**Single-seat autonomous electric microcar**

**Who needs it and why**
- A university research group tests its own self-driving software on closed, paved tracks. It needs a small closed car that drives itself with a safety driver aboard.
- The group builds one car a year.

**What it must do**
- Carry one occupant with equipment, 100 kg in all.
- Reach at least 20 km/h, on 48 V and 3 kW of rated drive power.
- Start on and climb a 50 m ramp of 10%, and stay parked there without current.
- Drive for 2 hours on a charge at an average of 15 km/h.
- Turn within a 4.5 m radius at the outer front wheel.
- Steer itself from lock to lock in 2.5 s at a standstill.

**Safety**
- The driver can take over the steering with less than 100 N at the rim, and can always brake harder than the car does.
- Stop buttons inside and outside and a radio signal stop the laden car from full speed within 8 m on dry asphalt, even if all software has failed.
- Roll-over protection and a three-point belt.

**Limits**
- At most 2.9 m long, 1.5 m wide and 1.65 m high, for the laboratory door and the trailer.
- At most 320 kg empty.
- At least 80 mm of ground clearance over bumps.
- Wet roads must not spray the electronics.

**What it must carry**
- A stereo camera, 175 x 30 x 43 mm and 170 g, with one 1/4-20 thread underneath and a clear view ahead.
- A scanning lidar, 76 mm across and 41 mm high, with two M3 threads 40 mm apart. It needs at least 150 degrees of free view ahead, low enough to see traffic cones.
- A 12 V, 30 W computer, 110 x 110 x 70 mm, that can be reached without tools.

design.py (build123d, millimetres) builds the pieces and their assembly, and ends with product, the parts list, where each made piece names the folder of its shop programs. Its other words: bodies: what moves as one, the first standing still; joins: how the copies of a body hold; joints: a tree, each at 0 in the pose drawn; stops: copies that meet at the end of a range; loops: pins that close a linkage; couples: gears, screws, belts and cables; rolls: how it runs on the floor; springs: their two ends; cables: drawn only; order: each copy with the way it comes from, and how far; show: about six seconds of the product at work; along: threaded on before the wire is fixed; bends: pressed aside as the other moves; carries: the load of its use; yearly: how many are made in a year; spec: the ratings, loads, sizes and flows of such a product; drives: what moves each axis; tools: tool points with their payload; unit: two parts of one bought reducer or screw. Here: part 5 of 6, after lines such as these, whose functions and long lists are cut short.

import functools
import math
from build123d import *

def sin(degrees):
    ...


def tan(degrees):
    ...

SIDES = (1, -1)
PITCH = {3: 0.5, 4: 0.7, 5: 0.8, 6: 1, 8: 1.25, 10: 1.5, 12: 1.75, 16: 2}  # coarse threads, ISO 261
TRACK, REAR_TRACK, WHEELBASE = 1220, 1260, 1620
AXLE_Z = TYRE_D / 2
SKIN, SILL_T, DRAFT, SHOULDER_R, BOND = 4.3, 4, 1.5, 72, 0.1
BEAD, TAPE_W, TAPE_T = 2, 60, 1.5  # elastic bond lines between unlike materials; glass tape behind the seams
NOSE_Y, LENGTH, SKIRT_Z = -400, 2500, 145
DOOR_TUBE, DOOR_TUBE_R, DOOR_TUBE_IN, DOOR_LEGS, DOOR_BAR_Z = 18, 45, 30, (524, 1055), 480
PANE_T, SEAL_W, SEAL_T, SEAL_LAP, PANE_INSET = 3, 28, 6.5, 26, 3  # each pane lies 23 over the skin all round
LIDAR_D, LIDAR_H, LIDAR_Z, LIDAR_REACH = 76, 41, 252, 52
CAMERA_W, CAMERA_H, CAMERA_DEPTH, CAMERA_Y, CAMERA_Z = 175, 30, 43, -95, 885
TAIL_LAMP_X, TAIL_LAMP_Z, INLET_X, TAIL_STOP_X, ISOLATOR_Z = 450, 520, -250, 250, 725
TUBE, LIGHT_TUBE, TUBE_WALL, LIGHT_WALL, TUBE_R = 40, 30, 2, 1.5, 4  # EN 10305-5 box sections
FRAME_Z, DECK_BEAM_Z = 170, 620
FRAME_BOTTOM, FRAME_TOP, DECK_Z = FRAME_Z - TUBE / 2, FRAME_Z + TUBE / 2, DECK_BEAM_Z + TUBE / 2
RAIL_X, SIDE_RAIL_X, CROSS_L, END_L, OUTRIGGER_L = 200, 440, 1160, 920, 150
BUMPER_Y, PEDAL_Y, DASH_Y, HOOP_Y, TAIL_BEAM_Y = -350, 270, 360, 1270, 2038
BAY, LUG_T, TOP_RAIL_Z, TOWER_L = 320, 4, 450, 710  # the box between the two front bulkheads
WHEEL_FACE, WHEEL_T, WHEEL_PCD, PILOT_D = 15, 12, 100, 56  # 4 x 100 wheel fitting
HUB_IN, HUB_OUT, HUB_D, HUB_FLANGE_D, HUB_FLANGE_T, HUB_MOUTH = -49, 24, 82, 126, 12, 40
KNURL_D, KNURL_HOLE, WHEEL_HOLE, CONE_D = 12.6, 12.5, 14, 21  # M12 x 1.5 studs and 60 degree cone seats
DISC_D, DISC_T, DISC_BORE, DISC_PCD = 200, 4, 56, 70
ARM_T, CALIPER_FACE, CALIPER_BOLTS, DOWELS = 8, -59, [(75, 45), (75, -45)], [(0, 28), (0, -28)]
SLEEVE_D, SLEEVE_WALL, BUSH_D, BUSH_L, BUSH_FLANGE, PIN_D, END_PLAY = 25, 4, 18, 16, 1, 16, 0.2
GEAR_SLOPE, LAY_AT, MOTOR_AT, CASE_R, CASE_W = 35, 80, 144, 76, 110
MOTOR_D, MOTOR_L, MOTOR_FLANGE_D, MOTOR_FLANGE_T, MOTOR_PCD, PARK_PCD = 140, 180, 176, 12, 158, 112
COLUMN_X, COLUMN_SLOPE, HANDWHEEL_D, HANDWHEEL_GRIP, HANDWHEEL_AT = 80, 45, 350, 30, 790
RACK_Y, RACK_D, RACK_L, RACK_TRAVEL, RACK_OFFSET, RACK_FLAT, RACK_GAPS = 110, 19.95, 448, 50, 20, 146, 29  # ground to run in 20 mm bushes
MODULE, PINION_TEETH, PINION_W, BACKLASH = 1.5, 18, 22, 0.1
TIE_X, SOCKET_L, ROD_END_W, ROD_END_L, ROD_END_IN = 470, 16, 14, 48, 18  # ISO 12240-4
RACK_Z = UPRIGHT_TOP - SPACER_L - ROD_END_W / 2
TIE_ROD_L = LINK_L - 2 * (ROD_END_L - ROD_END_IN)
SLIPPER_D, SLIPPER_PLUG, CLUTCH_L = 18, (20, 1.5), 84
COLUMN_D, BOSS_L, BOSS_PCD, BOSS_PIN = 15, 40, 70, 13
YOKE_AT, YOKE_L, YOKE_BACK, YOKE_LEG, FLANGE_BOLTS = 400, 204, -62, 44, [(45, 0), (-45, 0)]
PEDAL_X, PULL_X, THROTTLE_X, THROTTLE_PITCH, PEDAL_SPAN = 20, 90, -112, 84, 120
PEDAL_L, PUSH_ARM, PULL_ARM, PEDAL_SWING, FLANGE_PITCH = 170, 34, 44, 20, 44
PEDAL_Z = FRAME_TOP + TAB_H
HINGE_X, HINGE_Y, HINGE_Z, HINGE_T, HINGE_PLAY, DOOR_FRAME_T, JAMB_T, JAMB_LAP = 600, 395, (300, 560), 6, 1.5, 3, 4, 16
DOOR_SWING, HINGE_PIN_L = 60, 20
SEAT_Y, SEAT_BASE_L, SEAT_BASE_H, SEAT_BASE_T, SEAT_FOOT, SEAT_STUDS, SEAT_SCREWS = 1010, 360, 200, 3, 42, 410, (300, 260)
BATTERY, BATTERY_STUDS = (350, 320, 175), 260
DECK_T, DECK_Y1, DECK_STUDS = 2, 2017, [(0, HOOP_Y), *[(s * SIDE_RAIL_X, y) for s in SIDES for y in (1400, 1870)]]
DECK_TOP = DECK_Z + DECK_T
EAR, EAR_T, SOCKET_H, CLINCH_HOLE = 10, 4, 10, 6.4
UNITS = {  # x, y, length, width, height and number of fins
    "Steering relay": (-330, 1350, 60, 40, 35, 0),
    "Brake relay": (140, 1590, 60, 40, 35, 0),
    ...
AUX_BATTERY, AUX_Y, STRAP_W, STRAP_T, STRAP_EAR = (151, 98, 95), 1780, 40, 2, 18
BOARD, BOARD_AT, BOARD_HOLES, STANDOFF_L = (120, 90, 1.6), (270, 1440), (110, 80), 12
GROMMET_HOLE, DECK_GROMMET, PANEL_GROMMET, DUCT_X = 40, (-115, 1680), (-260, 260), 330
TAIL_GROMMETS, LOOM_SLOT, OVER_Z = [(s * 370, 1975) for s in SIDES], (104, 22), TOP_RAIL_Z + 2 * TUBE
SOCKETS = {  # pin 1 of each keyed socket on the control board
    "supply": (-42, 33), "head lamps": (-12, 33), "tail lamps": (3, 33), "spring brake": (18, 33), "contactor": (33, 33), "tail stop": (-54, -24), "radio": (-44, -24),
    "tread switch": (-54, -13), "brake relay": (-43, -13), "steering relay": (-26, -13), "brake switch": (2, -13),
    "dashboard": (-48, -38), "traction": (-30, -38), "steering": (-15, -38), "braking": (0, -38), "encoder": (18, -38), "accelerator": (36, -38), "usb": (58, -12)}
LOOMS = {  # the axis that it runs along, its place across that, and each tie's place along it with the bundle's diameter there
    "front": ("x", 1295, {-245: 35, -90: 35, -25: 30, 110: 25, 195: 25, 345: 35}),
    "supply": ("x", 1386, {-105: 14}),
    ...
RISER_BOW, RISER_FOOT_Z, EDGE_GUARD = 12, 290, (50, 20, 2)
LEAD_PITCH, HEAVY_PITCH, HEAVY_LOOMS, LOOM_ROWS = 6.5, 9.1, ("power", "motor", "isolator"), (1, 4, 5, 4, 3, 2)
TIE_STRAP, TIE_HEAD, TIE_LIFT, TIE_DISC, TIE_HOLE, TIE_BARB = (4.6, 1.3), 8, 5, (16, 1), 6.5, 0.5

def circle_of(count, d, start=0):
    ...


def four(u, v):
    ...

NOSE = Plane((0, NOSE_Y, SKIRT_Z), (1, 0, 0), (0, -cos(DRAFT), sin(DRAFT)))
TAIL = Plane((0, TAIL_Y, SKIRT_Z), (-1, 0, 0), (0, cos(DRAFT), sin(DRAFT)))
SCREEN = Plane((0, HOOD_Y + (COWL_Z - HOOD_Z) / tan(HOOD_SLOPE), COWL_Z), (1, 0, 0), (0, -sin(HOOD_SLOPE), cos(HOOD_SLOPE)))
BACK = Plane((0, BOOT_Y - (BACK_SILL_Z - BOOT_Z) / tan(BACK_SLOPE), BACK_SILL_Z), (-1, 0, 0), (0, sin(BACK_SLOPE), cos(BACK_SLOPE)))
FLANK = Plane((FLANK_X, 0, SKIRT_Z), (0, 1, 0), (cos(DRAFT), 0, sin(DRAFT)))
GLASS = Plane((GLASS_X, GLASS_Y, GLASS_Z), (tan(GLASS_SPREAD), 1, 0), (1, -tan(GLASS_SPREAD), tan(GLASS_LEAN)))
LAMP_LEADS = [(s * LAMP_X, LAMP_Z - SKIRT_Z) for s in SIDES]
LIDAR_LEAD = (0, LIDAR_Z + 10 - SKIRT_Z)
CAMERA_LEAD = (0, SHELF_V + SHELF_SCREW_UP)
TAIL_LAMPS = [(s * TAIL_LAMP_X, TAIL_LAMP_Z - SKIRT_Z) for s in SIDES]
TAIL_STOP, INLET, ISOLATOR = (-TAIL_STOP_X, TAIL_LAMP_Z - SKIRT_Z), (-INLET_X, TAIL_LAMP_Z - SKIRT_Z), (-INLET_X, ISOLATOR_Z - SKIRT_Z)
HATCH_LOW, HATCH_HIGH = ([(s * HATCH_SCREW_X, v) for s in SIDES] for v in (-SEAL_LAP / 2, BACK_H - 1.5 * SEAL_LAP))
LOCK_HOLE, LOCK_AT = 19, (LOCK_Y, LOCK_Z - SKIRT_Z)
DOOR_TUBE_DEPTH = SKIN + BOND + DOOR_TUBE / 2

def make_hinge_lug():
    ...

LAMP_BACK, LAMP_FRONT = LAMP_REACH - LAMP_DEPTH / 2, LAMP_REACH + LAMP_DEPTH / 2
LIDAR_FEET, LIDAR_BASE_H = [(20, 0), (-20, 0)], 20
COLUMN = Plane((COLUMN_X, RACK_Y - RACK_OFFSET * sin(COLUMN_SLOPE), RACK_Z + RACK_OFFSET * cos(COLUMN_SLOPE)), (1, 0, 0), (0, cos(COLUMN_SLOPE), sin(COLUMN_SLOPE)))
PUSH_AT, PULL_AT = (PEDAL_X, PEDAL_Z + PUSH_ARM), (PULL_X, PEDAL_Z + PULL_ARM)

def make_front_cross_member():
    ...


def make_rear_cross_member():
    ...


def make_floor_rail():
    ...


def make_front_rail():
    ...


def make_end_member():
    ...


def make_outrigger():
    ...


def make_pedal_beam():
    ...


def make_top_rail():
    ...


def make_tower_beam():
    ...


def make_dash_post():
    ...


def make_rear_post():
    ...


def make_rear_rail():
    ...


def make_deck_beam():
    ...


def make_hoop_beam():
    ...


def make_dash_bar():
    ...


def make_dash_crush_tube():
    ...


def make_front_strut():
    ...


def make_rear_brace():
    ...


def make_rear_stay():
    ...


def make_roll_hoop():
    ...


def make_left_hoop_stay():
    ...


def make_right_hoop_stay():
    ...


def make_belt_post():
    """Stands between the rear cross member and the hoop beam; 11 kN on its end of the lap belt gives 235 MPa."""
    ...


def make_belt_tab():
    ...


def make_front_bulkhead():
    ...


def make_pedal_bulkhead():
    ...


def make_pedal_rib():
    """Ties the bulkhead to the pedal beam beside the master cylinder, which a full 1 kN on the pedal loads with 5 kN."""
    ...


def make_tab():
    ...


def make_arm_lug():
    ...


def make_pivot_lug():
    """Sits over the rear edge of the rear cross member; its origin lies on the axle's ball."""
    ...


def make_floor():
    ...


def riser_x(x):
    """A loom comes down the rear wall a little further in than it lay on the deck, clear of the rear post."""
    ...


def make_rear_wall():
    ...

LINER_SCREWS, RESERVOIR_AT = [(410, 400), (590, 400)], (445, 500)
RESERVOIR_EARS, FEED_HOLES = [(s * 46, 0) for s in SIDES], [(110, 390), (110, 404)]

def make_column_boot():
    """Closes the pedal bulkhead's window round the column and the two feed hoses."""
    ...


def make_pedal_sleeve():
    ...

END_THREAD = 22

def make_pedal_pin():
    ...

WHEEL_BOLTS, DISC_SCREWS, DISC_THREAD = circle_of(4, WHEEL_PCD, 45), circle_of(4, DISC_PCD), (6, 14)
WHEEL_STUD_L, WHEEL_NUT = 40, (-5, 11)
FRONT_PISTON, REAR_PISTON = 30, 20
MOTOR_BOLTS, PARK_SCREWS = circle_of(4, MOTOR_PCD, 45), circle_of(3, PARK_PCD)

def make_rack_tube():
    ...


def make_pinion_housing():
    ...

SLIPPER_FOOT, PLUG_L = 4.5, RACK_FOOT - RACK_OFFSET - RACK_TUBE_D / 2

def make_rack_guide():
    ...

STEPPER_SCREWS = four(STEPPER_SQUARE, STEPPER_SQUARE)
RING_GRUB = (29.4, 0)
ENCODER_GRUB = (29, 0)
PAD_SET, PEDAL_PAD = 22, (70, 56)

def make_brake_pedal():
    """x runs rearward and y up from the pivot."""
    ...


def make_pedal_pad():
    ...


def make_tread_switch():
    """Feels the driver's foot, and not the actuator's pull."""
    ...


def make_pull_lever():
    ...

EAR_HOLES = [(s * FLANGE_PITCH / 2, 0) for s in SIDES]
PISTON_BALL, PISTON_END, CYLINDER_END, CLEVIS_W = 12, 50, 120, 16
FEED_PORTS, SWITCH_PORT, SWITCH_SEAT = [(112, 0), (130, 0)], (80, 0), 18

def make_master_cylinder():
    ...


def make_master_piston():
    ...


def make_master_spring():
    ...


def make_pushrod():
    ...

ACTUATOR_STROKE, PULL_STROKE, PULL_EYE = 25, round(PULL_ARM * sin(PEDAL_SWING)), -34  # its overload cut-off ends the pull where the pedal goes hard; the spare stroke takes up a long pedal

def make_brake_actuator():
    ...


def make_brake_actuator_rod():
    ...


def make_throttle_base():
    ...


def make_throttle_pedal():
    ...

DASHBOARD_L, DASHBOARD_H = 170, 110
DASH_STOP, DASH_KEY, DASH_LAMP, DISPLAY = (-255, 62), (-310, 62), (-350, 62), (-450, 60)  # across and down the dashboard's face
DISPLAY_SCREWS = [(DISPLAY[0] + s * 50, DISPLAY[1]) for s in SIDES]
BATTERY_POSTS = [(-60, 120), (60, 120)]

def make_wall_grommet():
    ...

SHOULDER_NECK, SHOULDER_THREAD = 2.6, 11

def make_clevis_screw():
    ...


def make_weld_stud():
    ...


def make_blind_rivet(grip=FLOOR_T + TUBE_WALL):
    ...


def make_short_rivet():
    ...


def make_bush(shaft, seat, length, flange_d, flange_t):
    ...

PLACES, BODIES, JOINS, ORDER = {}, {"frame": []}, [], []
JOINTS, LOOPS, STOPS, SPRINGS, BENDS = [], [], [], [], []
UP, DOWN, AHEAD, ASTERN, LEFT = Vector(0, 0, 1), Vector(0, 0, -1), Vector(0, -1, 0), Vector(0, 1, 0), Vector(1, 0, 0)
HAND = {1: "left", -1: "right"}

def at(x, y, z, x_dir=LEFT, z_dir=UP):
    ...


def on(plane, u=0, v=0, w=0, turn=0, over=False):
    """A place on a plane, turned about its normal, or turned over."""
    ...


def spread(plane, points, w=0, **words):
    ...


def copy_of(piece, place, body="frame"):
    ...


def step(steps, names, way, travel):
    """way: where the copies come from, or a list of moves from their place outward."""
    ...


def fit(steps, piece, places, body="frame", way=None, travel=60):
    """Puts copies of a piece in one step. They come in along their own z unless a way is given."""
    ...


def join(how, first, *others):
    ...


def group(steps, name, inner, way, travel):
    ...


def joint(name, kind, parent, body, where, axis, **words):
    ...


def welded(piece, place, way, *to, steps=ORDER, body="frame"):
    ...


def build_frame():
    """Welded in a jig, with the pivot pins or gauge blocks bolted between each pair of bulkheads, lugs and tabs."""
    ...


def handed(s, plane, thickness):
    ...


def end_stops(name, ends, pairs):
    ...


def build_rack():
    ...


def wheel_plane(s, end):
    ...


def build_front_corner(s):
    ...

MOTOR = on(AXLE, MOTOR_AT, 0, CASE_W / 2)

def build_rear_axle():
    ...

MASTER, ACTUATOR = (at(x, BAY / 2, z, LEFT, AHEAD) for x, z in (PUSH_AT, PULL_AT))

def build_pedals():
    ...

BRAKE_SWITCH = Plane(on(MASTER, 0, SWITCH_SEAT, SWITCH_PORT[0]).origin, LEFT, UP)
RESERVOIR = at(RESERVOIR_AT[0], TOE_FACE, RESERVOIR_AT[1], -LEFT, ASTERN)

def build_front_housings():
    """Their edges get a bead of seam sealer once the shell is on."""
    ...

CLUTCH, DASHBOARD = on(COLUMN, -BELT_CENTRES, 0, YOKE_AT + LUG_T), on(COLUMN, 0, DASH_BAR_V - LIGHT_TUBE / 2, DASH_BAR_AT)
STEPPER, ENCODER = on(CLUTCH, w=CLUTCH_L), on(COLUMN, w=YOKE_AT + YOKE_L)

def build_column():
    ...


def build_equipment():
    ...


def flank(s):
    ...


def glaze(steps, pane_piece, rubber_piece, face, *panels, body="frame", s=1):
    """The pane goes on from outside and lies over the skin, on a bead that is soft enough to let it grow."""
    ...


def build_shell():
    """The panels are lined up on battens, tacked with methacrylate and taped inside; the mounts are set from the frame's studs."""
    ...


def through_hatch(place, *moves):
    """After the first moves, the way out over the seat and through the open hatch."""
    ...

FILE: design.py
def build_door(s):
    steps, body, latch_body, hand = [], HAND[s] + " door", HAND[s] + " latch", HAND[s].capitalize()
    inward, lock = -flank(s).z_dir, on(flank(s), s * LOCK_AT[0], LOCK_AT[1], turn=90 - 90 * s)
    door = fit(steps, hand + " door", Plane.XY, body)
    frame_steps = []
    hoop = fit(frame_steps, hand + " door hoop", Plane.XY, body)
    welded("Door bar", handed(s, on(FLANK, 0, DOOR_BAR_Z - SKIRT_Z, -DOOR_TUBE_DEPTH), 0), [flank(s).y_dir * -260], hoop, steps=frame_steps, body=body)
    post = welded("Door frame", handed(s, on(FLANK, w=-DOOR_TUBE_DEPTH - DOOR_FRAME_T / 2), DOOR_FRAME_T), AHEAD, hoop, steps=frame_steps, body=body)
    backing = welded("Latch plate", handed(s, on(FLANK, w=-SKIN - BOND - DOOR_FRAME_T), DOOR_FRAME_T), ASTERN, hoop, steps=frame_steps, body=body)
    for piece, z in zip(("Lower hinge arm", "Upper hinge arm"), HINGE_Z):
        arm = welded(piece, handed(s, at(HINGE_X, HINGE_Y, z), HINGE_T), inward, post, steps=frame_steps, body=body)
    group(steps, body + " frame", frame_steps, inward, 60)
    join("glue", door, hoop, backing)  # a fillet of elastic polyurethane each side of the tube
    glaze(steps, "Side window", hand + " window rubber", GLASS, door, body=body, s=s)
    barrel, knob = step(steps, [copy_of("Latch barrel", lock, body), copy_of("Latch knob", lock, latch_body)], -inward, 40)
    fit(steps, "Latch nut", on(lock, w=-SKIN - BOND - DOOR_FRAME_T, over=True), body, travel=20)
    ORDER.append({"group": body, "steps": steps})
    ORDER.append({"put": ["@" + body], "turn": {"at": [s * HINGE_X, HINGE_Y, 0], "axis": DOWN * s, "angle": DOOR_SWING}, "path": [ASTERN * 150, LEFT * (400 * s)]})
    clear, from_behind = LEFT * (-138 * s), through_hatch(lock, inward * 110)
    for z in HINGE_Z:
        shoulder = at(s * HINGE_X, HINGE_Y, z + 2 * HINGE_T + HINGE_PLAY - HINGE_PIN_L)
        fit(ORDER, "Hinge screw", shoulder, way=through_hatch(shoulder, UP * 35, clear))
        fit(ORDER, "Lock nut M6", on(shoulder, over=True), way=through_hatch(shoulder, DOWN * 13, clear))
    tongue = fit(ORDER, "Latch tongue", lock, latch_body, from_behind)
    fit(ORDER, "Button screw M5x12", on(lock, w=-15.1, over=True), latch_body, from_behind)
    jamb = f"Door jamb-{1 + (s < 0)}"
    joint(body, "hinge", "frame", body, (s * HINGE_X, HINGE_Y, sum(HINGE_Z) / 2), DOWN * s, range=[0, DOOR_SWING], after={latch_body: 90}, holds_by=[tongue, jamb])
    joint(latch_body, "hinge", body, latch_body, lock.origin, lock.z_dir, range=[0, 90], holds_by=[knob, barrel])
    STOPS.extend([{"joint": body, "at": 0, "between": [door, jamb]}, {"joint": body, "at": DOOR_SWING, "between": [arm, f"Dash post-{1 + (s < 0)}"]}])


RACK_RATE = math.pi * MODULE * PINION_TEETH / 360
LOCKS = [-RACK_TRAVEL / RACK_RATE, RACK_TRAVEL / RACK_RATE]
joint("steering", "hinge", "frame", "column", on(COLUMN, w=YOKE_AT).origin, COLUMN.z_dir, range=LOCKS)
end_stops("steering", LOCKS, (["Axial joint socket-2", "Rack bush-1"], ["Axial joint socket-1", "Rack tube-1"]))
joint("steering motor", "hinge", "frame", "steering motor", STEPPER.origin, COLUMN.z_dir)
joint("rack", "slide", "frame", "rack", (0, RACK_Y, RACK_Z), LEFT)
build_frame()
build_pedals()
build_rack()
for side in SIDES:
    build_front_corner(side)
build_front_housings()
build_rear_axle()
build_equipment()
build_column()
build_shell()
for side in SIDES:
    build_door(side)
fit(ORDER, "Rear window", on(BACK, w=BEAD + PANE_T))
fit(ORDER, "Wing screw", spread(BACK, HATCH_LOW + HATCH_HIGH, BEAD + PANE_T), travel=20)
for end in ("front", "rear"):
    for side in SIDES:
        hub_face, wheel_body = wheel_plane(side, end), f"{HAND[side]} {end} wheel"
        step(ORDER, [copy_of("Rim", hub_face, wheel_body), copy_of("Tyre", hub_face, wheel_body)], hub_face.z_dir, 200)
        fit(ORDER, "Wheel nut", spread(hub_face, WHEEL_BOLTS, WHEEL_FACE + WHEEL_T), wheel_body, travel=30)


# ======== Cables and hoses

# On the deck and the rear wall the leads lie in looms, in push-mount ties; the battery's cables have a loom apart from the signals.
# Ahead of the wall they are laced, tied to the frame every 250 mm and plugged where the shell lifts off; those ties and the plugs aren't drawn
CABLES, PINS_TAKEN = [], {}
RISER_Y, DUCT_Z, TOE_Y, LANE = HOOP_Y - 55, FRAME_Z, DASH_Y + 70, 9
PLUG_RISE, BEND_ROOM, CORNER_CUT, MERGE = 3.5, 6.5, 2.5, 3  # in diameters of the lead, so that no bend is tighter than three
BEND_SHARE, PLUG_SHARE = 0.48, 0.9  # how much of a straight run a bend may take, and of the one out of a plug
GROMMET_TURN_Z, RAMP, BATTERY_LANES, BATTERY_RISE_X = DECK_TOP + 40, 65, (-405, -393), -RAIL_X - 62
LOOM_PLACES = sorted(((k - (count - 1) / 2, row * sin(60)) for row, count in enumerate(LOOM_ROWS) for k in range(count)),
                     key=lambda p: p[1] and round((p[0] ** 2 + p[1] ** 2) / p[1], 6))  # across and up, in pitches; the first ones lie in the smallest tie
POWER, SIGNAL, HOSE = "#e8681c rubber", "grey rubber", "black rubber"


def cable(d, finish, *corners, ends=(BEND_SHARE, BEND_SHARE)):
    """Straight runs with bends of four diameters. A corner is a point on the frame, or a body and a point."""
    bodies, points = zip(*[(c[0], Vector(c[1])) if isinstance(c, tuple) and len(c) == 2 else ("frame", Vector(c)) for c in corners])
    legs = [b - a for a, b in zip(points, points[1:])]
    through = [[bodies[0], points[0], legs[0].normalized()]]
    rooms = [ends[0] * legs[0].length, *[BEND_SHARE * leg.length for leg in legs[1:-1]], ends[1] * legs[-1].length]
    for body, point, a, b, *room in zip(bodies[1:], points[1:], legs, legs[1:], rooms, rooms[1:]):
        reach = min(4 * d * max(tan(a.get_angle(b) / 2), 1), *room)
        through += [[body, point + leg.normalized() * (k * reach), leg.normalized()] for k, leg in ((-1, a), (1, b))]
    CABLES.append({"d": d, "finish": finish, "through": through + [[bodies[-1], points[-1], legs[-1].normalized()]]})


def spot(plane, u=0, v=0, w=0):
    return plane.from_local_coords((u, v, w))


def take(name):
    PINS_TAKEN[name] = PINS_TAKEN.get(name, -1) + 1
    return PINS_TAKEN[name]


def plug_in(name, k):
    """Place k in a unit's socket strip, or a socket of the control board and the way from it out through lane k of the cover's notch."""
    if name in UNITS:
        x, y, length, width, height, _ = UNITS[name]
        return [Vector(x - length / 2 + 11 + 12 * k, y - width / 2 + 11, DECK_TOP + height + SOCKET_H)]
    if name in SOCKETS:
        (u, v), side, lane = SOCKETS[name], math.copysign(1, SOCKETS[name][1]), 8 * (k - 6)
        return [Vector(*BOARD_AT, DECK_TOP) + Vector(p) for p in ((u, v, STANDOFF_L + BOARD[2] - DECK_T), (u, v, 45), (lane, side * 62, 45), (lane, side * 62, 3.5), (lane, side * 101, 3.5))]
    return [Vector(AUX_BATTERY[0] / 2 - 15, AUX_Y - 12 + 24 * k, DECK_TOP + AUX_BATTERY[2] + 6)]


def in_loom(loom, place, near):
    """Where a lead that has this place in a loom comes nearest to a point."""
    axis, across, _ = LOOMS[loom]
    (side, up), pitch = LOOM_PLACES[place], HEAVY_PITCH if loom in HEAVY_LOOMS else LEAD_PITCH
    across, z = across + side * pitch, DECK_TOP + TIE_LIFT + (up + 0.5) * pitch
    return Vector(near.X, across, z) if axis == "x" else Vector(across, near.Y, z)


def riser(x, z):
    """Up the rear wall and round the hoop beam, for a lead that lies at x and z on the deck."""
    off, mitre = z - DECK_TOP, (z - DECK_TOP) * tan(45 / 2)
    wall, edge, beam_bottom = HOOP_Y + TUBE / 2 - off, HOOP_Y - TUBE / 2 - RISER_BOW - off, DECK_Z - TUBE - mitre
    return [(riser_x(x), wall, RISER_FOOT_Z + mitre), (riser_x(x), wall, beam_bottom - (wall - edge)), (x, edge, beam_bottom), (x, edge, z)]


def branch(d, corners, foot, onward):
    """From one end of a lead into its loom, where it heads from foot toward onward."""
    last, heading = corners[-1], (onward - foot).normalized()
    if last.Y < HOOP_Y:
        return corners + riser(foot.X, foot.Z)
    shift = math.sqrt(max((BEND_ROOM * d) ** 2 - (last.X - foot.X) ** 2 - (last.Y - foot.Y) ** 2, 0))
    if len(corners) > 1:  # down a ramp, or along the deck from the cover's notch
        return corners + [foot + heading * (RAMP if last.Z > foot.Z else max(shift, MERGE * d))]
    foot, top = foot + heading * shift, max(last.Z + PLUG_RISE * d, foot.Z + BEND_ROOM * d)
    return [last, (last.X, last.Y, top), (foot.X, foot.Y, top), foot]


def lead(d, finish, start, end, **places):
    """start and end: its corners before and after the looms. places: its place in each loom, in the order that it runs through them.
    Without any it is a short link between neighbouring units."""
    if places:
        marks = [start[-1], *[in_loom(*place, start[-1]) for place in places.items()], end[0]]
        runs = [(in_loom(*place, before), in_loom(*place, after)) for place, before, after in zip(places.items(), marks, marks[2:])]
        turns = [p + (q - p).normalized() * (CORNER_CUT * d) for a, b in runs for p, q in ((a, b), (b, a))]
        corners = branch(d, start, *runs[0]) + turns[1:-1] + branch(d, end[::-1], *runs[-1][::-1])[::-1]
    else:
        corners = start + [(p.X, p.Y, max(start[0].Z, end[0].Z) + PLUG_RISE * d) for p in start + end] + end
    cable(d, finish, *corners, ends=(PLUG_SHARE, PLUG_SHARE if len(end) == 1 else BEND_SHARE))


def forward(s, z):
    """From the foot of the rear wall into one floor duct, through it, and up to z at the toe board."""
    x = s * (DUCT_X + LANE * (4.5 - take(s)))
    return [Vector(x, RISER_Y, DUCT_Z), Vector(x, TOE_Y, DUCT_Z), Vector(x, TOE_Y, z)]


def over_axle(s, y):
    way = forward(s, OVER_Z)
    return way + [Vector(way[-1].X, y, OVER_Z)]


def through_deck(x, y, z):
    return [Vector(x, y, GROMMET_TURN_Z), Vector(x, y, z)]


def to_tail(place, depth):
    x, y = TAIL_GROMMETS[place[0] > 0]
    return through_deck(x + 12 * take(("tail", x)) - 6, y, TAIL_LAMP_Z) + [spot(TAIL, *place, -100), spot(TAIL, *place, -depth)]


def to_motor(w, v=-MOTOR_D / 2 - 18):
    x, y, _ = Vector(DECK_GROMMET) + Vector(circle_of(5, 18)[take("motor")])
    return through_deck(x, y, DECK_Z - 130) + [("rear axle", spot(MOTOR, 0, v - 80, w)), ("rear axle", spot(MOTOR, 0, v, w))]


def to_isolator(s):
    return [spot(TAIL, ISOLATOR[0] + 5 * s, ISOLATOR[1], -w) for w in (90, 20)]


def to_battery(k):
    """Beside the right floor rail, across the duct's lid and up to post k."""
    y, z = SEAT_Y + BATTERY_POSTS[k][0], FRAME_TOP + BATTERY_POSTS[k][1]
    x, lid = BATTERY_LANES[k], FRAME_TOP + HEAVY_PITCH / 2
    return [Vector(x, RISER_Y, lid), (x, y, lid), (BATTERY_RISE_X, y, lid), (BATTERY_RISE_X, y, z), (-BATTERY[0] / 2 - 22, y, z)]

def wire_deck():
    lead(9, POWER, plug_in("Main fuse", 0), to_battery(0), power=1)
    lead(9, POWER, plug_in("Motor controller", 6), to_battery(1), motor=1, power=2)
    lead(9, POWER, plug_in("Main fuse", 2), to_isolator(-1), power=1, isolator=0)
    lead(9, POWER, plug_in("Contactor", 0), to_isolator(1), power=3, isolator=2)
    lead(9, POWER, plug_in("Contactor", 1), plug_in("Motor controller", 2))
    lead(6, POWER, plug_in("Fuse block", 5), plug_in("Contactor", 2), front=14, middle=12, coil=0)
    lead(6, POWER, plug_in("Fuse block", 2), plug_in("Motor controller", 5), front=7, power=5, motor=2)
    lead(6, POWER, plug_in("Fuse block", 3), plug_in("Converter 24 V", 1), front=5, middle=0, supply=0)
    lead(6, POWER, plug_in("Fuse block", 4), plug_in("Converter 12 V", 0), front=16, middle=4, coil=1)
    lead(6, POWER, plug_in("Fuse block", 0), plug_in("Steering relay", 3), front=16)
    lead(6, POWER, plug_in("Fuse block", 6), plug_in("Computer charger", 1), front=18, middle=7, cross=7)
    lead(6, POWER, plug_in("Steering relay", 2), plug_in("Stepper driver", 3), front=6)
    lead(6, HOSE, plug_in("Converter 24 V", 2), plug_in("Brake relay", 0), supply=2, middle=10, cross=12)
    lead(6, HOSE, plug_in("Actuator driver", 4), plug_in("Brake relay", 1), actuator=2, middle=9, cross=8)
    lead(4, HOSE, plug_in("steering relay", 6), plug_in("Steering relay", 1), front=1)
    lead(4, HOSE, plug_in("brake relay", 3), plug_in("Brake relay", 3), front=11, left=8, cross=4)
    lead(6, HOSE, plug_in("Converter 24 V", 4), plug_in("Actuator driver", 5), supply=1, middle=0, actuator=0)
    lead(6, HOSE, plug_in("supply", 4), plug_in("Converter 12 V", 1), cross=3, middle=3, coil=3)
    lead(6, HOSE, plug_in("Converter 5 V", 3), plug_in("USB hub", 3), rear=2)
    lead(6, HOSE, plug_in("contactor", 7), plug_in("Contactor", 3), cross=5, middle=4, coil=2)
    lead(6, HOSE, plug_in("Computer fuse", 0), plug_in("Computer battery", 0), battery=0)
    lead(6, HOSE, plug_in("Computer fuse", 3), plug_in("Converter 5 V", 1), computer=0, rear=1)
    lead(6, HOSE, plug_in("Computer fuse", 1), plug_in("Computer", 1))
    lead(6, HOSE, plug_in("Computer fuse", 2), plug_in("Computer charger", 0))
    lead(5, SIGNAL, plug_in("Computer", 0), plug_in("USB hub", 0), computer=1, rear=4)
    lead(5, SIGNAL, plug_in("usb", 12), plug_in("USB hub", 4), front=1, left=2, rear=2)
    lead(5, SIGNAL, plug_in("USB hub", 1), plug_in("Inertial unit", 1), rear=1, left=4, cross=11)
    lead(5, SIGNAL, plug_in("traction", 5), plug_in("Motor controller", 8), front=2, middle=2, motor=1)
    lead(5, SIGNAL, plug_in("steering", 7), plug_in("Stepper driver", 7), front=5)
    lead(5, SIGNAL, plug_in("braking", 9), plug_in("Actuator driver", 1), front=3, middle=5, actuator=3)
    lead(6, HOSE, plug_in("radio", 2), plug_in("Radio receiver", 0), front=14, left=1, rear=0)
    lead(8, POWER, plug_in("Motor controller", 10), to_motor(70), motor=4)
    lead(8, POWER, plug_in("Motor controller", 11), to_motor(82), motor=6)
    lead(8, POWER, plug_in("Motor controller", 7), to_motor(94), motor=7)
    lead(5, SIGNAL, plug_in("Motor controller", 9), to_motor(110), motor=9)
    lead(6, HOSE, plug_in("spring brake", 5), to_motor(MOTOR_L + 30, -49), cross=9, middle=3)
    lead(5, HOSE, plug_in("tail lamps", 3), to_tail(TAIL_LAMPS[0], 18), cross=0, middle=0, motor=0, power=2)
    lead(5, HOSE, plug_in("tail lamps", 12), to_tail(TAIL_LAMPS[1], 18), cross=1, left=6)
    lead(6, HOSE, plug_in("tail stop", 0), to_tail(TAIL_STOP, 42), front=12, left=0)
    lead(6, POWER, plug_in("Fuse block", 1), to_tail(INLET, 24), front=9, power=0)


def wire_front():
    left_lamp, right_lamp = ([*over_axle(s, -290), spot(NOSE, *place, -70), spot(NOSE, *place, LAMP_BACK - 2)] for s, place in zip(SIDES, LAMP_LEADS))
    lead(6, HOSE, plug_in("head lamps", 9), left_lamp, cross=7, left=7)
    lead(6, HOSE, plug_in("head lamps", 1), right_lamp, cross=1, middle=11, front=17, right=6)
    lead(4, HOSE, plug_in("USB hub", 6), [*over_axle(1, -290), spot(NOSE, *LIDAR_LEAD, -70), spot(NOSE, *LIDAR_LEAD, LIDAR_REACH - LIDAR_D / 2 + 1)], rear=5, left=9)
    bend = spot(SCREEN, *CAMERA_LEAD, 15)
    lead(5, HOSE, plug_in("Computer", 7), [*over_axle(1, 200), spot(SCREEN, *CAMERA_LEAD, -70), bend, (0, CAMERA_Y + CAMERA_DEPTH / 2, bend.Z)], left=5)
    drive, feedback = ([*over_axle(s, -70), *[(PULL_X + 8 * s, -70, z) for z in (OVER_Z, PULL_AT[1])], spot(ACTUATOR, 8 * s, 0, 180)] for s in SIDES)
    lead(6, HOSE, plug_in("Brake relay", 2), drive, cross=6, left=6)
    lead(4, SIGNAL, plug_in("Actuator driver", 2), feedback, actuator=5, middle=3, front=3, right=8)
    switch = spot(BRAKE_SWITCH, w=32)
    lead(4, SIGNAL, plug_in("brake switch", 11), [*over_axle(1, switch.Y), (switch.X, switch.Y, OVER_Z), switch], front=8, left=1)
    x, y, z = RAIL_X - 30, PEDAL_Y + PAD_SET + LUG_T + 3, PEDAL_Z + 8
    pedal = [("brake pedal", (PEDAL_X + 20, y, up)) for up in (z, PEDAL_Z + PEDAL_L - PEDAL_PAD[1] / 2)]
    lead(4, SIGNAL, plug_in("tread switch", 1), [*forward(1, z), (x, TOE_Y, z), (x, y, z), *pedal], front=18, left=4)
    lead(4, SIGNAL, plug_in("accelerator", 8), [*forward(-1, z), (-x, TOE_Y, z), (-x, PEDAL_Y, z), (THROTTLE_X - 26, PEDAL_Y, z)], front=8, right=1)
    lead(4, SIGNAL, plug_in("encoder", 10), [*forward(1, 640), *[spot(ENCODER, u, 0, 14) for u in (110, 25)]], front=0, left=0)
    lead(6, POWER, plug_in("Stepper driver", 2), [*forward(-1, 600), spot(STEPPER, -70, 0, 120), spot(STEPPER, -28.5, 0, 120)], front=10, right=7)
    lead(4, SIGNAL, plug_in("Stepper driver", 0), [*forward(-1, 600), spot(STEPPER, -70, 0, 146), spot(STEPPER, -25, 0, 146)], front=13, right=2)
    lead(4, POWER, plug_in("Steering relay", 0), [*forward(-1, 580), spot(CLUTCH, -100, 0, 40), spot(CLUTCH, -42, 0, 40)], front=10, right=3)
    key, stop, display = ([spot(DASHBOARD, *place, DASHBOARD_L - w) for w in (100, depth)] for place, depth in ((DASH_KEY, 42), (DASH_STOP, 42), (DISPLAY, 0)))
    lead(6, HOSE, plug_in("dashboard", 4), [*forward(-1, 600), *key], front=0, right=0)
    cable(6, HOSE, *[p + LEFT * 6 for p in key[::-1]], *stop)
    u, v = DASH_LAMP
    cable(4, HOSE, key[1] - LEFT * 6, *[spot(DASHBOARD, *p) for p in ((DASH_KEY[0] - 6, v, 98), (u + 5, v, 98), (u + 5, v, DASHBOARD_L - 30))])
    plug_top, along_bar = spot(RESERVOIR, 0, 48, 22), [spot(DASHBOARD, x, 15, 40) for x in (RESERVOIR_AT[0] - COLUMN_X, u - 5)]
    cable(4, HOSE, plug_top, plug_top + UP * 40, (plug_top.X, along_bar[0].Y, plug_top.Z + 90), *along_bar, *[spot(DASHBOARD, u - 5, v, w) for w in (95, DASHBOARD_L - 30)])
    lead(5, SIGNAL, plug_in("USB hub", 7), [*forward(-1, 600), *display], rear=3, left=3, front=4, right=5)


def plumb_brakes():
    def port(w):
        return [spot(MASTER, -14, 0, w), spot(MASTER, w - 165, 0, w)]

    def banjo(s, end, body, v=0):
        return [(body, spot(wheel_plane(s, end), 88, v, HUB_IN + DISC_T / 2 - w)) for w in (80, 27)]

    for s, (x, z), (w, _) in zip(SIDES, FEED_HOLES, FEED_PORTS):  # falling all the way from the reservoir
        outlet, wall = spot(RESERVOIR, -16 * s, -24, 14), RAIL_X + 10
        cable(7, HOSE, outlet, (outlet.X, outlet.Y, z + 8), (wall, outlet.Y, z + 4), (wall, PEDAL_Y - 30, z + 2), (x, PEDAL_Y - 50, z), (x, RACK_Y - 20, z), spot(MASTER, 0, 90, w), spot(MASTER, 0, 30, w))
    for s, w in zip(SIDES, (108, 96)):
        bow = [(s * x, -205, AXLE_Z + 20) for x in (335, 395)]  # slack for full lock
        cable(6, HOSE, *port(w), (port(w)[1].X, -110, AXLE_Z), (s * 290, -110, AXLE_Z), *bow, *banjo(s, "front", HAND[s] + " knuckle"))
    way, (x, z), axle = over_axle(-1, BAY / 2 - 84)[::-1], PANEL_GROMMET, "rear axle"
    cable(6, HOSE, *port(84), (port(84)[1].X, way[0].Y, OVER_Z), *way[:3], (way[0].X, RISER_Y - 70, DUCT_Z), (x, RISER_Y + 10, z), (x, HOOP_Y + 90, z),
          (axle, (x, WHEELBASE - 88, z)), banjo(-1, "rear", axle)[1])
    right, left = (banjo(s, "rear", axle, -10 * s) for s in (-1, 1))
    over = [(axle, end[0][1] + shift) for end, shifts in ((right, (0, 195)), (left, (195, 0))) for shift in [UP * 50 + ASTERN * y for y in shifts]]
    cable(6, HOSE, *right[::-1], *over, *left)
    cable(3, "bright steel", ("brake actuator", spot(ACTUATOR, w=PULL_EYE - 8)), ("brake pedal", (PULL_X, PEDAL_Y - 11, PULL_AT[1])))  # looped through both eyes and swaged


wire_deck()
wire_front()
plumb_brakes()

# ======== Parts list

PIECES = {}


def made(material, finish, *names):
    for name in names:
        PIECES[name] = {"folder": name.lower().replace(" ", "_"), "material": material, "finish": finish}


def bought(what, *parts):
    """One unit as sold. parts: name, material, finish, grams, and then its threads."""
    for name, material, finish, grams, *threads in parts:
        PIECES[name] = {"bought": what, "material": material, "finish": finish, "grams": grams, "threads": sum(threads, [])}


def threads(d, z0, z1, places=((0, 0),), plane=Plane.XY, male=False, pitch=None):
    return [{"male": male, "d": d, "pitch": pitch or PITCH[d], "from": on(plane, u, v, z0).origin, "to": on(plane, u, v, z1).origin} for u, v in places]


made("ABS", "#f4f4f6 paint", "Nose", "Canopy", "Rear canopy", "Tail", "Sill", "Left door", "Right door")
made("PC", "clear", "Windscreen", "Rear window", "Side window")
made("structural steel S355", "dark grey paint", "Front cross member", "Rear cross member", "Floor rail", "Front rail", "End member", "Outrigger", "Pedal beam", "Top rail", "Tower beam",
     "Dash post", "Rear post", "Rear rail", "Deck beam", "Hoop beam", "Dash bar", "Front strut", "Rear brace", "Rear stay", "Roll hoop", "Front bulkhead", "Pedal bulkhead", "Pedal rib",
     "Tab", "Arm lug", "Hinge lug", "Wishbone leg", "Wishbone gusset", "Trailing arm", "Brake pedal", "Pedal pad", "Pull lever", "Door frame", "Lower hinge arm", "Upper hinge arm",
     "Left hoop stay", "Right hoop stay", "Belt post", "Belt tab", "Pivot lug", "Apex tube", "Left door hoop", "Right door hoop", "Door bar", "Latch plate")
made("mild steel S235", "dark grey paint", "Wishbone sleeve", "Ball cup", "Crush tube", "Dash crush tube", "Pedal sleeve", "Rack bracket", "Column yoke")
made("alloy steel 42CrMo4", "zinc steel", "Column")  # bar sold quenched and tempered
made("structural steel S355", "zinc steel", "Steering arm", "Caliper plate", "Hub washer", "Cone washer")
made("steel C45", "zinc steel", "Wishbone pin", "Pedal pin", "Ball spacer", "Upper ball spacer", "Rod end spacer", "Link spacer", "Caster spacer", "Bearing spacer", "Spindle", "Tie rod", "Rear hub")
made("steel C45", "blackened steel", "Rack", "Pinion")
made("stainless steel 420", "stainless steel", "Brake disc")
made("aluminium 6061-T6", "aluminium", "Upright", "Right upright", "Front hub", "Rack tube", "Pinion housing", "Rack guide", "Wheel boss")
made("aluminium 5052-H32", "aluminium", "Floor", "Rear wall", "Deck", "Seat base", "Seat end", "Body mount", "Battery strap", "Pinion cover", "Door jamb",
     "Toe board", "Left front liner", "Right front liner", "Left rear liner", "Right rear liner")
made("aluminium 5052-H32", "#f4f4f6 paint", "Lidar bracket", "Camera shelf", "Camera plate")
made("aluminium 5052-H32", "black paint", "Dashboard")
made("PETG", "black plastic", "Belt guard")
made("PETG", "clear", "Board cover")  # the board's lamp shines through it
made("rubber EPDM", "black rubber", "Mount pad", "Column boot")
made("phosphor bronze", "bronze", "Rack slipper")
made("FR4", "green plastic", "Control board")
for piece, size, length in (("Wishbone pin", 10, BAY), ("Pedal pin", 10, PEDAL_SPAN), ("Tie rod", 10, TIE_ROD_L), ("Rack", 12, RACK_L)):
    PIECES[piece]["threads"] = [t for s in SIDES for t in threads(size, s * length / 2, s * (length / 2 - END_THREAD))]

bought("wheel 14 x 2.75, 4 x 100 with 60 degree cone seats, with tubeless tyre 100/80-14", ("Rim", "aluminium A356", "aluminium", 3900), ("Tyre", "rubber NR", "black rubber", 3100))
bought(f"knurled wheel stud M12 x 1.5 x 40, 10.9, knurl {KNURL_D}", ("Wheel stud", "alloy steel 10.9", "blackened steel", 43, threads(12, 10, WHEEL_STUD_L, male=True, pitch=1.5)))
bought("sealed ball bearing 6204-2RS C3, 20 x 47 x 14",
       ("Bearing 6204 inner ring", "bearing steel", "bright steel", 30), ("Bearing 6204 outer ring", "bearing steel", "bright steel", 80))
bought("wheel nut M12 x 1.5 with 60 degree cone, 19 across flats", ("Wheel nut", "steel", "zinc steel", 23, threads(12, *WHEEL_NUT, pitch=1.5)))
bought("rear axle with 12:1 reducer gearbox and differential, 6006 bearings, lip seals and 1:10 cone ends",
       ("Axle housing", "steel", "black paint", 10500, threads(8, CASE_W / 2, CASE_W / 2 - 16, [(MOTOR_AT + u, v) for u, v in MOTOR_BOLTS])),
       ("Differential", "steel", "bright steel", 2900), ("Lay shaft", "steel", "bright steel", 1000), ("Input shaft", "steel", "bright steel", 300), ("Half shaft", "steel", "bright steel", 3100),
       ("Axle bearing inner ring", "bearing steel", "bright steel", 40), ("Axle bearing outer ring", "bearing steel", "bright steel", 76), ("Axle seal", "rubber NBR", "black rubber", 14))
bought("brushless motor 48 V 3 kW 3000 rpm with Hall sensors, 9.5 Nm rated, 24 Nm peak",
       ("Motor stator", "aluminium", "aluminium", 7200, threads(6, MOTOR_L, MOTOR_L - 12, PARK_SCREWS)), ("Motor rotor", "steel", "bright steel", 3800))
bought("spring-applied brake 12 V 30 W, 23 Nm, with hand release", ("Spring brake", "steel", "zinc steel", 2200), ("Spring brake disc", "steel", "blackened steel", 200))
for piece, piston, grams in (("Caliper", FRONT_PISTON, 480), ("Rear caliper", REAR_PISTON, 400)):
    bought(f"hydraulic disc brake caliper, {piston} mm piston, with pads", (piece, "aluminium", "black paint", grams, threads(8, CALIPER_FACE, HUB_IN - 1.5, CALIPER_BOLTS)))
# A spring gives 720 N as drawn and 1485 N where a front buffer starts: 1100 N at the wheel, which carries 660 N laden and 1050 N in a full stop.
bought("coil-over damper with ball eyes and bump rubber (on a 5 mm packer in front), 260 mm fitted, 50 mm stroke, spring 45 N/mm of free length 196",
       ("Damper body", "steel", "black paint", 620), ("Damper rod", "steel", "chrome", 380), ("Damper spring", "spring steel", "#c0281e paint", 600),
       ("Damper ball", "bearing steel", "chrome", 35), ("Bump rubber", "rubber NR", "black rubber", 15), ("Bump packer", "PA6", "black plastic", 4.5))
bought("spherical plain bearing 12 x 30 x 16", ("Ball race", "bearing steel", "bright steel", 38), ("Ball", "bearing steel", "chrome", 27))
bought("track rod eye with a 10 mm ball and an M10 stud, ISO 12240-4 series K",
       ("Rod end", "zinc steel", "zinc steel", 37, threads(10, -ROD_END_L, -19, plane=Plane.YZ, male=True)), ("Rod end ball", "bearing steel", "chrome", 17))
bought("axial ball joint M12 to M10", ("Axial joint socket", "steel", "zinc steel", 95, threads(12, 0, -16, male=True)),
       ("Axial joint stud", "steel", "zinc steel", 55, threads(10, ROD_END_L, 19, male=True)))
bought("universal joint DIN 808, 28 x 60, bores 15, with rubber boot", ("Coupling", "steel", "blackened steel", 190))
bought("steering rack bellows 30 x 107 with clip at each end", ("Bellows", "rubber CR", "black rubber", 30))
bought("two-bolt housed ball bearing for a 15 mm shaft", ("Flange bearing", "cast iron", "green paint", 400),
       ("Flange bearing ring", "bearing steel", "bright steel", 90, threads(5, COLUMN_D / 2, 14, [RING_GRUB], Plane.ZX)))
bought("closed-loop stepper motor NEMA 23, 48 V 4 A, with encoder and 10:1 planetary gearbox, 10 Nm",
       ("Steering motor", "steel", "black paint", 2000, threads(5, 0, 12, STEPPER_SCREWS)), ("Steering motor shaft", "steel", "bright steel", 130))
bought("housed electromagnetic clutch 48 V 12 W, open without current, 10 Nm, NEMA 23 flanges",
       ("Steering clutch", "aluminium", "black paint", 620, threads(5, 0, 12, STEPPER_SCREWS)), ("Clutch shaft", "steel", "bright steel", 380))
bought("socket screw plug M20 x 1.5 x 9", ("Slipper plug", "steel", "zinc steel", 19, threads(SLIPPER_PLUG[0], 0, -PLUG_L, male=True, pitch=SLIPPER_PLUG[1])))
bought("timing pulley HTD 5M, 60 teeth, 25 mm belt, bore 15, keyway", ("Column pulley", "aluminium", "aluminium", 540, threads(5, COLUMN_D / 2, 18, [(4, 0)], Plane.ZX)))
bought("timing pulley HTD 5M, 20 teeth, 25 mm belt, bore 12, keyway", ("Motor pulley", "aluminium", "aluminium", 55, threads(5, 6, 13, [(4, 0)], Plane.ZX)))
bought("timing belt round-tooth 5 mm, 25 wide, endless, 450 long, 90 teeth", ("Steering belt", "rubber", "black rubber", 38))
bought("hollow-shaft encoder 5 V with its own bearings and spring tether, bore 15, absolute 18 bit, multi-turn", ("Encoder reader", "aluminium", "black paint", 90),
       ("Encoder ring", "steel", "blackened steel", 70, threads(5, COLUMN_D / 2, 14, [ENCODER_GRUB], Plane.ZX)))
bought("steering wheel 350 mm, 6 x 70 bolts", ("Steering wheel", "aluminium", "black plastic", 1100))
bought("tandem brake master cylinder 5/8 inch for a remote reservoir, with return spring and pushrod",
       ("Master cylinder", "aluminium", "aluminium", 520, threads(6, 0, 12, EAR_HOLES), threads(10, 9, SWITCH_SEAT, [SWITCH_PORT], Plane.ZX, pitch=1)),
       ("Master piston", "aluminium", "aluminium", 25), ("Pushrod", "steel", "zinc steel", 85), ("Master spring", "spring steel", "bright steel", 8))
bought("remote brake fluid reservoir with two chambers and a float switch in its cap, 12 V, closes at low level", ("Brake reservoir", "PP", "white plastic", 80))
bought("brake pressure switch M10 x 1, closes at 2 bar, 12 V 5 A", ("Brake switch", "steel", "zinc steel", 40, threads(10, 0, -8, male=True, pitch=1)))
bought("self-adhesive pedal pad switch 70 x 56, normally closed, opens at 15 N, 12 V 1 A", ("Tread switch", "PVC", "black plastic", 30))
bought("electric linear actuator 24 V 4 A, 750 N, 25 mm stroke, 40 mm/s, self-locking, with potentiometer, end switches and overload cut-off",
       ("Brake actuator", "aluminium", "aluminium", 950, threads(6, 0, 12, EAR_HOLES)), ("Brake actuator rod", "stainless steel", "bright steel", 120))
bought("Hall accelerator pedal 5 V with return spring", ("Throttle base", "aluminium", "black paint", 260), ("Throttle pedal", "aluminium", "black paint", 190))
bought("touch display 5 inch, USB 5 V", ("Display", "ABS", "black plastic", 240, threads(5, 0, 12, [(u - DISPLAY[0], 0) for u, _ in DISPLAY_SCREWS])))
bought("low-back seat on a steel pan", ("Seat", "PP", "dark grey plastic", 6500, threads(8, 0, 18, four(*SEAT_SCREWS))))
bought("static three-point seat belt with buckle and steel anchor plates", ("Seat belt", "PET", "black plastic", 700))
bought("belt anchor lock nut 7/16-20", ("Anchor nut", "steel", "zinc steel", 10, threads(11.1, 0, 8.4, pitch=1.27)))
bought("belt anchor bolt 7/16-20 x 20", ("Anchor bolt", "steel", "zinc steel", 27, threads(11.1, 0, -20, male=True, pitch=1.27)))
bought("LED work lamp 12 V 24 W, 108 mm square", ("Lamp housing", "aluminium A380", "black paint", 300), ("Lamp reflector", "PC", "chrome", 50), ("Lamp lens", "PC", "clear", 22))
bought("stirrup for a work lamp", ("Lamp stirrup", "steel", "black paint", 45))
bought("LED stop and tail lamp 12 V 3 W", ("Tail lamp", "PC", "#c0281e plastic", 70, threads(20, 0, -18, male=True, pitch=1.5)))
bought("panel nut M20 x 1.5", ("Tail lamp nut", "PA6", "black plastic", 2, threads(20, 0, 4, pitch=1.5)))
bought("panel nut M22 x 1", ("Panel nut", "PA6", "black plastic", 2, threads(22, 0, 4, pitch=1)))
bought("latching mushroom emergency switch for a 22 mm hole, normally closed, 24 V 6 A", ("Stop button", "PA6", "#c0281e plastic", 60, threads(22, 0, -42, male=True, pitch=1)))
bought("key selector switch 22 mm: off, manual, automatic", ("Key switch", "PA6", "chrome", 70, threads(22, 0, -42, male=True, pitch=1)))
bought("red LED warning lamp 12 V for a 22 mm hole", ("Brake lamp", "PA6", "#c0281e plastic", 20, threads(22, 0, -30, male=True, pitch=1)))
bought("charge socket 22 mm, 3 female contacts, 60 V 15 A", ("Charge socket", "PA6", "black plastic", 35, threads(22, 0, -24, male=True, pitch=1)))
bought("quarter-turn latch 19 mm with wing knob and detent", ("Latch barrel", "zinc", "chrome", 20, threads(LOCK_HOLE - 0.2, 0, -12, male=True, pitch=1)),
       ("Latch knob", "zinc", "black paint", 30, threads(5, -15, 0)))
bought("latch nut 19 x 1", ("Latch nut", "steel", "zinc steel", 5, threads(LOCK_HOLE - 0.2, 0, 4, pitch=1)))
bought("latch tongue 45 mm with inside release handle", ("Latch tongue", "steel", "zinc steel", 85))
bought("2D lidar scanner 5 V with its own motor, 76 x 41 (RPLIDAR A2)", ("Lidar base", "ABS", "black plastic", 110, threads(3, 0, 8, LIDAR_FEET)), ("Lidar head", "ABS", "black plastic", 80))
bought("stereo camera USB 5 V, 175 x 30 x 43 (ZED 2)", ("Camera", "aluminium", "#26262a paint", 166, threads(6.35, -CAMERA_H / 2, 8 - CAMERA_H / 2, pitch=1.27)))
bought("button head screw 1/4-20 x 3/8", ("Tripod screw", "stainless steel", "stainless steel", 3, threads(6.35, 0, -9.5, male=True, pitch=1.27)))
for what, material, finish, lengths in (
        ("self-adhesive glazing rubber, L section 28 x 6.5", "rubber EPDM", "black rubber", {"Windscreen rubber": 170, "Left window rubber": 105, "Right window rubber": 105}),
        ("self-adhesive rubber strip 26 x 2.3", "rubber EPDM", "black rubber", {"Rear window rubber": 160}),
        ("self-adhesive sponge rubber P section 24 x 3, with a hollow bead 5 high", "rubber EPDM", "black rubber", {"Left door seal": 80, "Right door seal": 80}),
        ("elastic adhesive, polyurethane resin", "polyurethane rubber", "black rubber", {"Windscreen bead": 105, "Side window bead": 65, "Mount bead": 55}),
        ("glass tape 60 wide, three plies in methacrylate resin", "glass fibre", "white plastic",
         {"Roof tape": 150, "Left pillar tape": 45, "Right pillar tape": 45, "Left quarter tape": 135, "Right quarter tape": 135, "Sill tape": 7})):
    for piece, grams in lengths.items():
        bought(f"{what}, made up as {piece.lower()}", (piece, material, finish, grams))
bought("blind rivet nut M5, wide bulge for plastics, grip 3 to 5", ("Rivet nut", "aluminium", "aluminium", 1, threads(5, 1, -11)))
bought("wing screw M5 x 16 with a 16 mm collar", ("Wing screw", "stainless steel", "stainless steel", 10, threads(5, 0, -16, male=True)))
bought("battery isolator switch 60 V 200 A for a 22 mm hole", ("Isolator", "PA6", "#c0281e plastic", 200, threads(22, 0, -20, male=True, pitch=1)))
bought("LiFePO4 battery 48 V 50 Ah, 150 A peak, with fuse, BMS protection and thermistor", ("Battery", "steel", "#1f6fc0 paint", 24000))
bought("LiFePO4 battery 12 V 12 Ah with BMS protection and thermistor", ("Computer battery", "ABS", "black plastic", 1500))
for piece, what, finish, grams in (
        ("Steering relay", "relay 60 V DC 20 A, normally open, coil 12 V 1.5 W", "black plastic", 70), ("Brake relay", "relay 24 V DC 10 A, two changeover contacts, coil 12 V 1.5 W", "black plastic", 70),
        ("Main fuse", "fuse 80 V 125 A in its holder", "black plastic", 130),
        ("Contactor", "contactor 48 V 200 A with precharge resistor, coil 12 V 1.7 W", "black plastic", 430), ("Motor controller", "brushless motor controller 48 V, 180 A peak a phase, 120 A from the battery", "aluminium", 2300),
        ("Fuse block", "blade fuse block 58 V, 6 ways", "black plastic", 160), ("Converter 24 V", "DC converter 48 V to 24 V 10 A", "aluminium", 300),
        ("Converter 12 V", "DC converter 48 V to 12 V 15 A", "aluminium", 300), ("Converter 5 V", "DC converter 12 V to 5 V 5 A", "aluminium", 110),
        ("Radio receiver", "radio stop receiver 12 V with relay", "black plastic", 90), ("Stepper driver", "closed-loop stepper driver 48 V 6 A", "black paint", 280),
        ("Actuator driver", "H-bridge motor driver 24 V 10 A", "black paint", 130), ("Inertial unit", "inertial and satellite positioning sensor, USB 5 V", "#d9731a paint", 55),
        ("Computer charger", "isolated LiFePO4 charger 48 V to 14.4 V 5 A", "aluminium", 220), ("Computer fuse", "blade fuse block 32 V, 4 ways", "black plastic", 70),
        ("Computer", "GPU computer 12 V 30 W, 8 GB", "dark grey paint", 900), ("USB hub", "powered USB hub 5 V, 7 ports", "black plastic", 120)):
    bought(what, (piece, "aluminium" if UNITS[piece][5] else "PA6", finish, grams))
bought("self-adhesive cable duct 100 x 40 x 600", ("Cable duct", "PVC", "grey plastic", 340))
for piece in PLACES:
    if piece.startswith(("Deck tie", "Wall tie")):
        bought(f"push-mount cable tie 4.6 x 160, nylon, 220 N, with sealing disc and arrowhead for a {TIE_HOLE} hole in sheet of 0.7 to 3, closed as {piece.lower()}", (piece, "PA66", "black plastic", 1.7))
bought("self-adhesive rubber angle 20 x 20 x 2, 50 long", ("Edge guard", "rubber EPDM", "black rubber", 4.5))
bought("rubber grommet 40 x 32 x 2", ("Grommet", "rubber", "black rubber", 5))
bought("rubber grommet 40 x 32 x 1", ("Wall grommet", "rubber", "black rubber", 4))
bought("oblong rubber grommet 104 x 22 x 1", ("Loom grommet", "rubber", "black rubber", 7))
bought("rubber grommet 10 x 7 x 4", ("Nose grommet", "rubber EPDM", "black rubber", 0.6))
bought("rubber grommet 16 x 12 x 8", ("Camera grommet", "rubber EPDM", "black rubber", 1.5))
bought("flanged plain bush 16 x 18 x 17, flange 24, plastic", ("Pivot bush", "filled pa6 with solid lubricant", "dark grey plastic", 1.6))
bought("flanged composite bush 20 x 23 x 21.5, flange 30", ("Rack bush", "steel, lined with bronze and PTFE", "zinc steel", 19))
bought("internal circlip DIN 472 30 x 1.2", ("Cup circlip", "spring steel", "blackened steel", 2))
bought("parallel key DIN 6885 A 8 x 7 x 40", ("Hub key", "steel C45", "bright steel", 17))
bought("parallel key DIN 6885 A 5 x 5 x 25", ("Column key", "steel C45", "bright steel", 5))
for piece, length, grams in (("Hinge screw", HINGE_PIN_L, 15.1), ("Clevis screw", CLEVIS_W, 13.5)):
    bought(f"shoulder screw 8 x {length}, M6, ISO 7379, 12.9", (piece, "alloy steel 12.9", "blackened steel", grams, threads(6, -SHOULDER_NECK, -SHOULDER_THREAD, male=True)))
bought("large or penny washer ISO7093 M5, 15 x 1, zinc steel", ("Wide washer M5", "steel", "zinc steel", 1.2))
bought("large or penny washer ISO7093 M8, 24 x 2, zinc steel", ("Wide washer M8", "steel", "zinc steel", 6.2))
bought("spring pin ISO 8752 5 x 28", ("Spring pin", "spring steel", "blackened steel", 2.6))
bought("weld stud M8 x 20, ISO 13918 PT, steel 4.8, copper plated", ("Weld stud", "mild steel S235", "copper plated steel", 6.55, threads(8, 2, 20, male=True)))
for piece, what, grams in (("Blind rivet", "8, dome, aluminium, grip 2.5 to 4", 1.1), ("Short rivet", "7, dome, aluminium, grip 2 to 3.5", 1), ("Liner rivet", "6, dome, aluminium, grip 1.5 to 2.5", 1)):
    bought("blind rivet 4.8 x " + what, (piece, "aluminium AlMg3.5", "aluminium", grams))
for piece in ("Steering belt", "Cup circlip"):
    PIECES[piece]["flexible"] = True
for piece in ("Blind rivet", "Short rivet", "Liner rivet", "Rivet nut"):
    PIECES[piece]["set"] = True
STANDARDS = {"Cap screw": "ISO4762", "Button screw": "ISO7380", "Hex bolt": "ISO4017", "Set screw": "ISO4026", "Lock nut": "ISO7040", "Jam nut": "ISO4035", "Washer": "ISO7089"}
for piece in PLACES:
    kind, _, size = piece.rpartition(" ")
    if kind in STANDARDS:
        PIECES[piece] = {"bought": f"{STANDARDS[kind]} {size}"}
    elif piece.startswith("Bearing 6") and piece not in PIECES:
        PIECES[piece] = {"bought": "BEARING " + piece.split()[1]}
PIECES.update({"Dowel": {"bought": "ISO2338 8x20"}, "Clinch nut": {"bought": "CLINCH M5"}, "Standoff": {"bought": f"STANDOFF M3x{STANDOFF_L}"}})


def copies(name, piece):
    return [place * piece for place in PLACES[name]]


if __name__ == "__main__":
    assembly = Compound(children=[
        *copies("Front cross member", make_front_cross_member()),  # Front cross member
        *copies("Floor rail", make_floor_rail()),  # Floor rail
        *copies("Rear cross member", make_rear_cross_member()),  # Rear cross member
        *copies("Front rail", make_front_rail()),  # Front rail
        *copies("End member", make_end_member()),  # End member
        *copies("Pedal beam", make_pedal_beam()),  # Pedal beam
        *copies("Weld stud", make_weld_stud()),  # Weld stud
        *copies("Tab", make_tab()),  # Tab
        *copies("Front bulkhead", make_front_bulkhead()),  # Front bulkhead
        *copies("Pedal bulkhead", make_pedal_bulkhead()),  # Pedal bulkhead
        *copies("Pedal rib", make_pedal_rib()),  # Pedal rib
        *copies("Outrigger", make_outrigger()),  # Outrigger
        *copies("Top rail", make_top_rail()),  # Top rail
        *copies("Front strut", make_front_strut()),  # Front strut
        *copies("Rear post", make_rear_post()),  # Rear post
        *copies("Rear brace", make_rear_brace()),  # Rear brace
        *copies("Pivot lug", make_pivot_lug()),  # Pivot lug
        *copies("Belt post", make_belt_post()),  # Belt post
        *copies("Dash post", make_dash_post()),  # Dash post
        *copies("Hinge lug", make_hinge_lug()),  # Hinge lug
        *copies("Arm lug", make_arm_lug()),  # Arm lug
        *copies("Tower beam", make_tower_beam()),  # Tower beam
        *copies("Dash bar", make_dash_bar()),  # Dash bar
        *copies("Dash crush tube", make_dash_crush_tube()),  # Dash crush tube
        *copies("Hoop beam", make_hoop_beam()),  # Hoop beam
        *copies("Roll hoop", make_roll_hoop()),  # Roll hoop
        *copies("Belt tab", make_belt_tab()),  # Belt tab
        *copies("Rear rail", make_rear_rail()),  # Rear rail
        *copies("Deck beam", make_deck_beam()),  # Deck beam
        *copies("Rear stay", make_rear_stay()),  # Rear stay
        *copies("Left hoop stay", make_left_hoop_stay()),  # Left hoop stay
        *copies("Right hoop stay", make_right_hoop_stay()),  # Right hoop stay
        *copies("Floor", make_floor()),  # Floor
        *copies("Blind rivet", make_blind_rivet()),  # Blind rivet
        *copies("Rear wall", make_rear_wall()),  # Rear wall
        *copies("Short rivet", make_short_rivet()),  # Short rivet
        *copies("Wall grommet", make_wall_grommet()),  # Wall grommet
        *copies("Column boot", make_column_boot()),  # Column boot
        *copies("Master cylinder", make_master_cylinder()),  # Master cylinder
        *copies("Master piston", make_master_piston()),  # Master piston
        *copies("Pushrod", make_pushrod()),  # Pushrod
        *copies("Master spring", make_master_spring()),  # Master spring
        *copies("Brake actuator", make_brake_actuator()),  # Brake actuator
        *copies("Brake actuator rod", make_brake_actuator_rod()),  # Brake actuator rod
        *copies("Pedal sleeve", make_pedal_sleeve()),  # Pedal sleeve
        *copies("Brake pedal", make_brake_pedal()),  # Brake pedal
        *copies("Pull lever", make_pull_lever()),  # Pull lever
        *copies("Pedal pad", make_pedal_pad()),  # Pedal pad
        *copies("Tread switch", make_tread_switch()),  # Tread switch
        *copies("Pivot bush", make_bush(PIN_D, BUSH_D, BUSH_L, 24, BUSH_FLANGE)),  # Pivot bush
        *copies("Pedal pin", make_pedal_pin()),  # Pedal pin
        *copies("Clevis screw", make_clevis_screw()),  # Clevis screw
        *copies("Throttle base", make_throttle_base()),  # Throttle base
        *copies("Throttle pedal", make_throttle_pedal()),  # Throttle pedal
        *copies("Rack tube", make_rack_tube()),  # Rack tube
        *copies("Pinion housing", make_pinion_housing()),  # Pinion housing
        *copies("Rack guide", make_rack_guide()),  # Rack guide
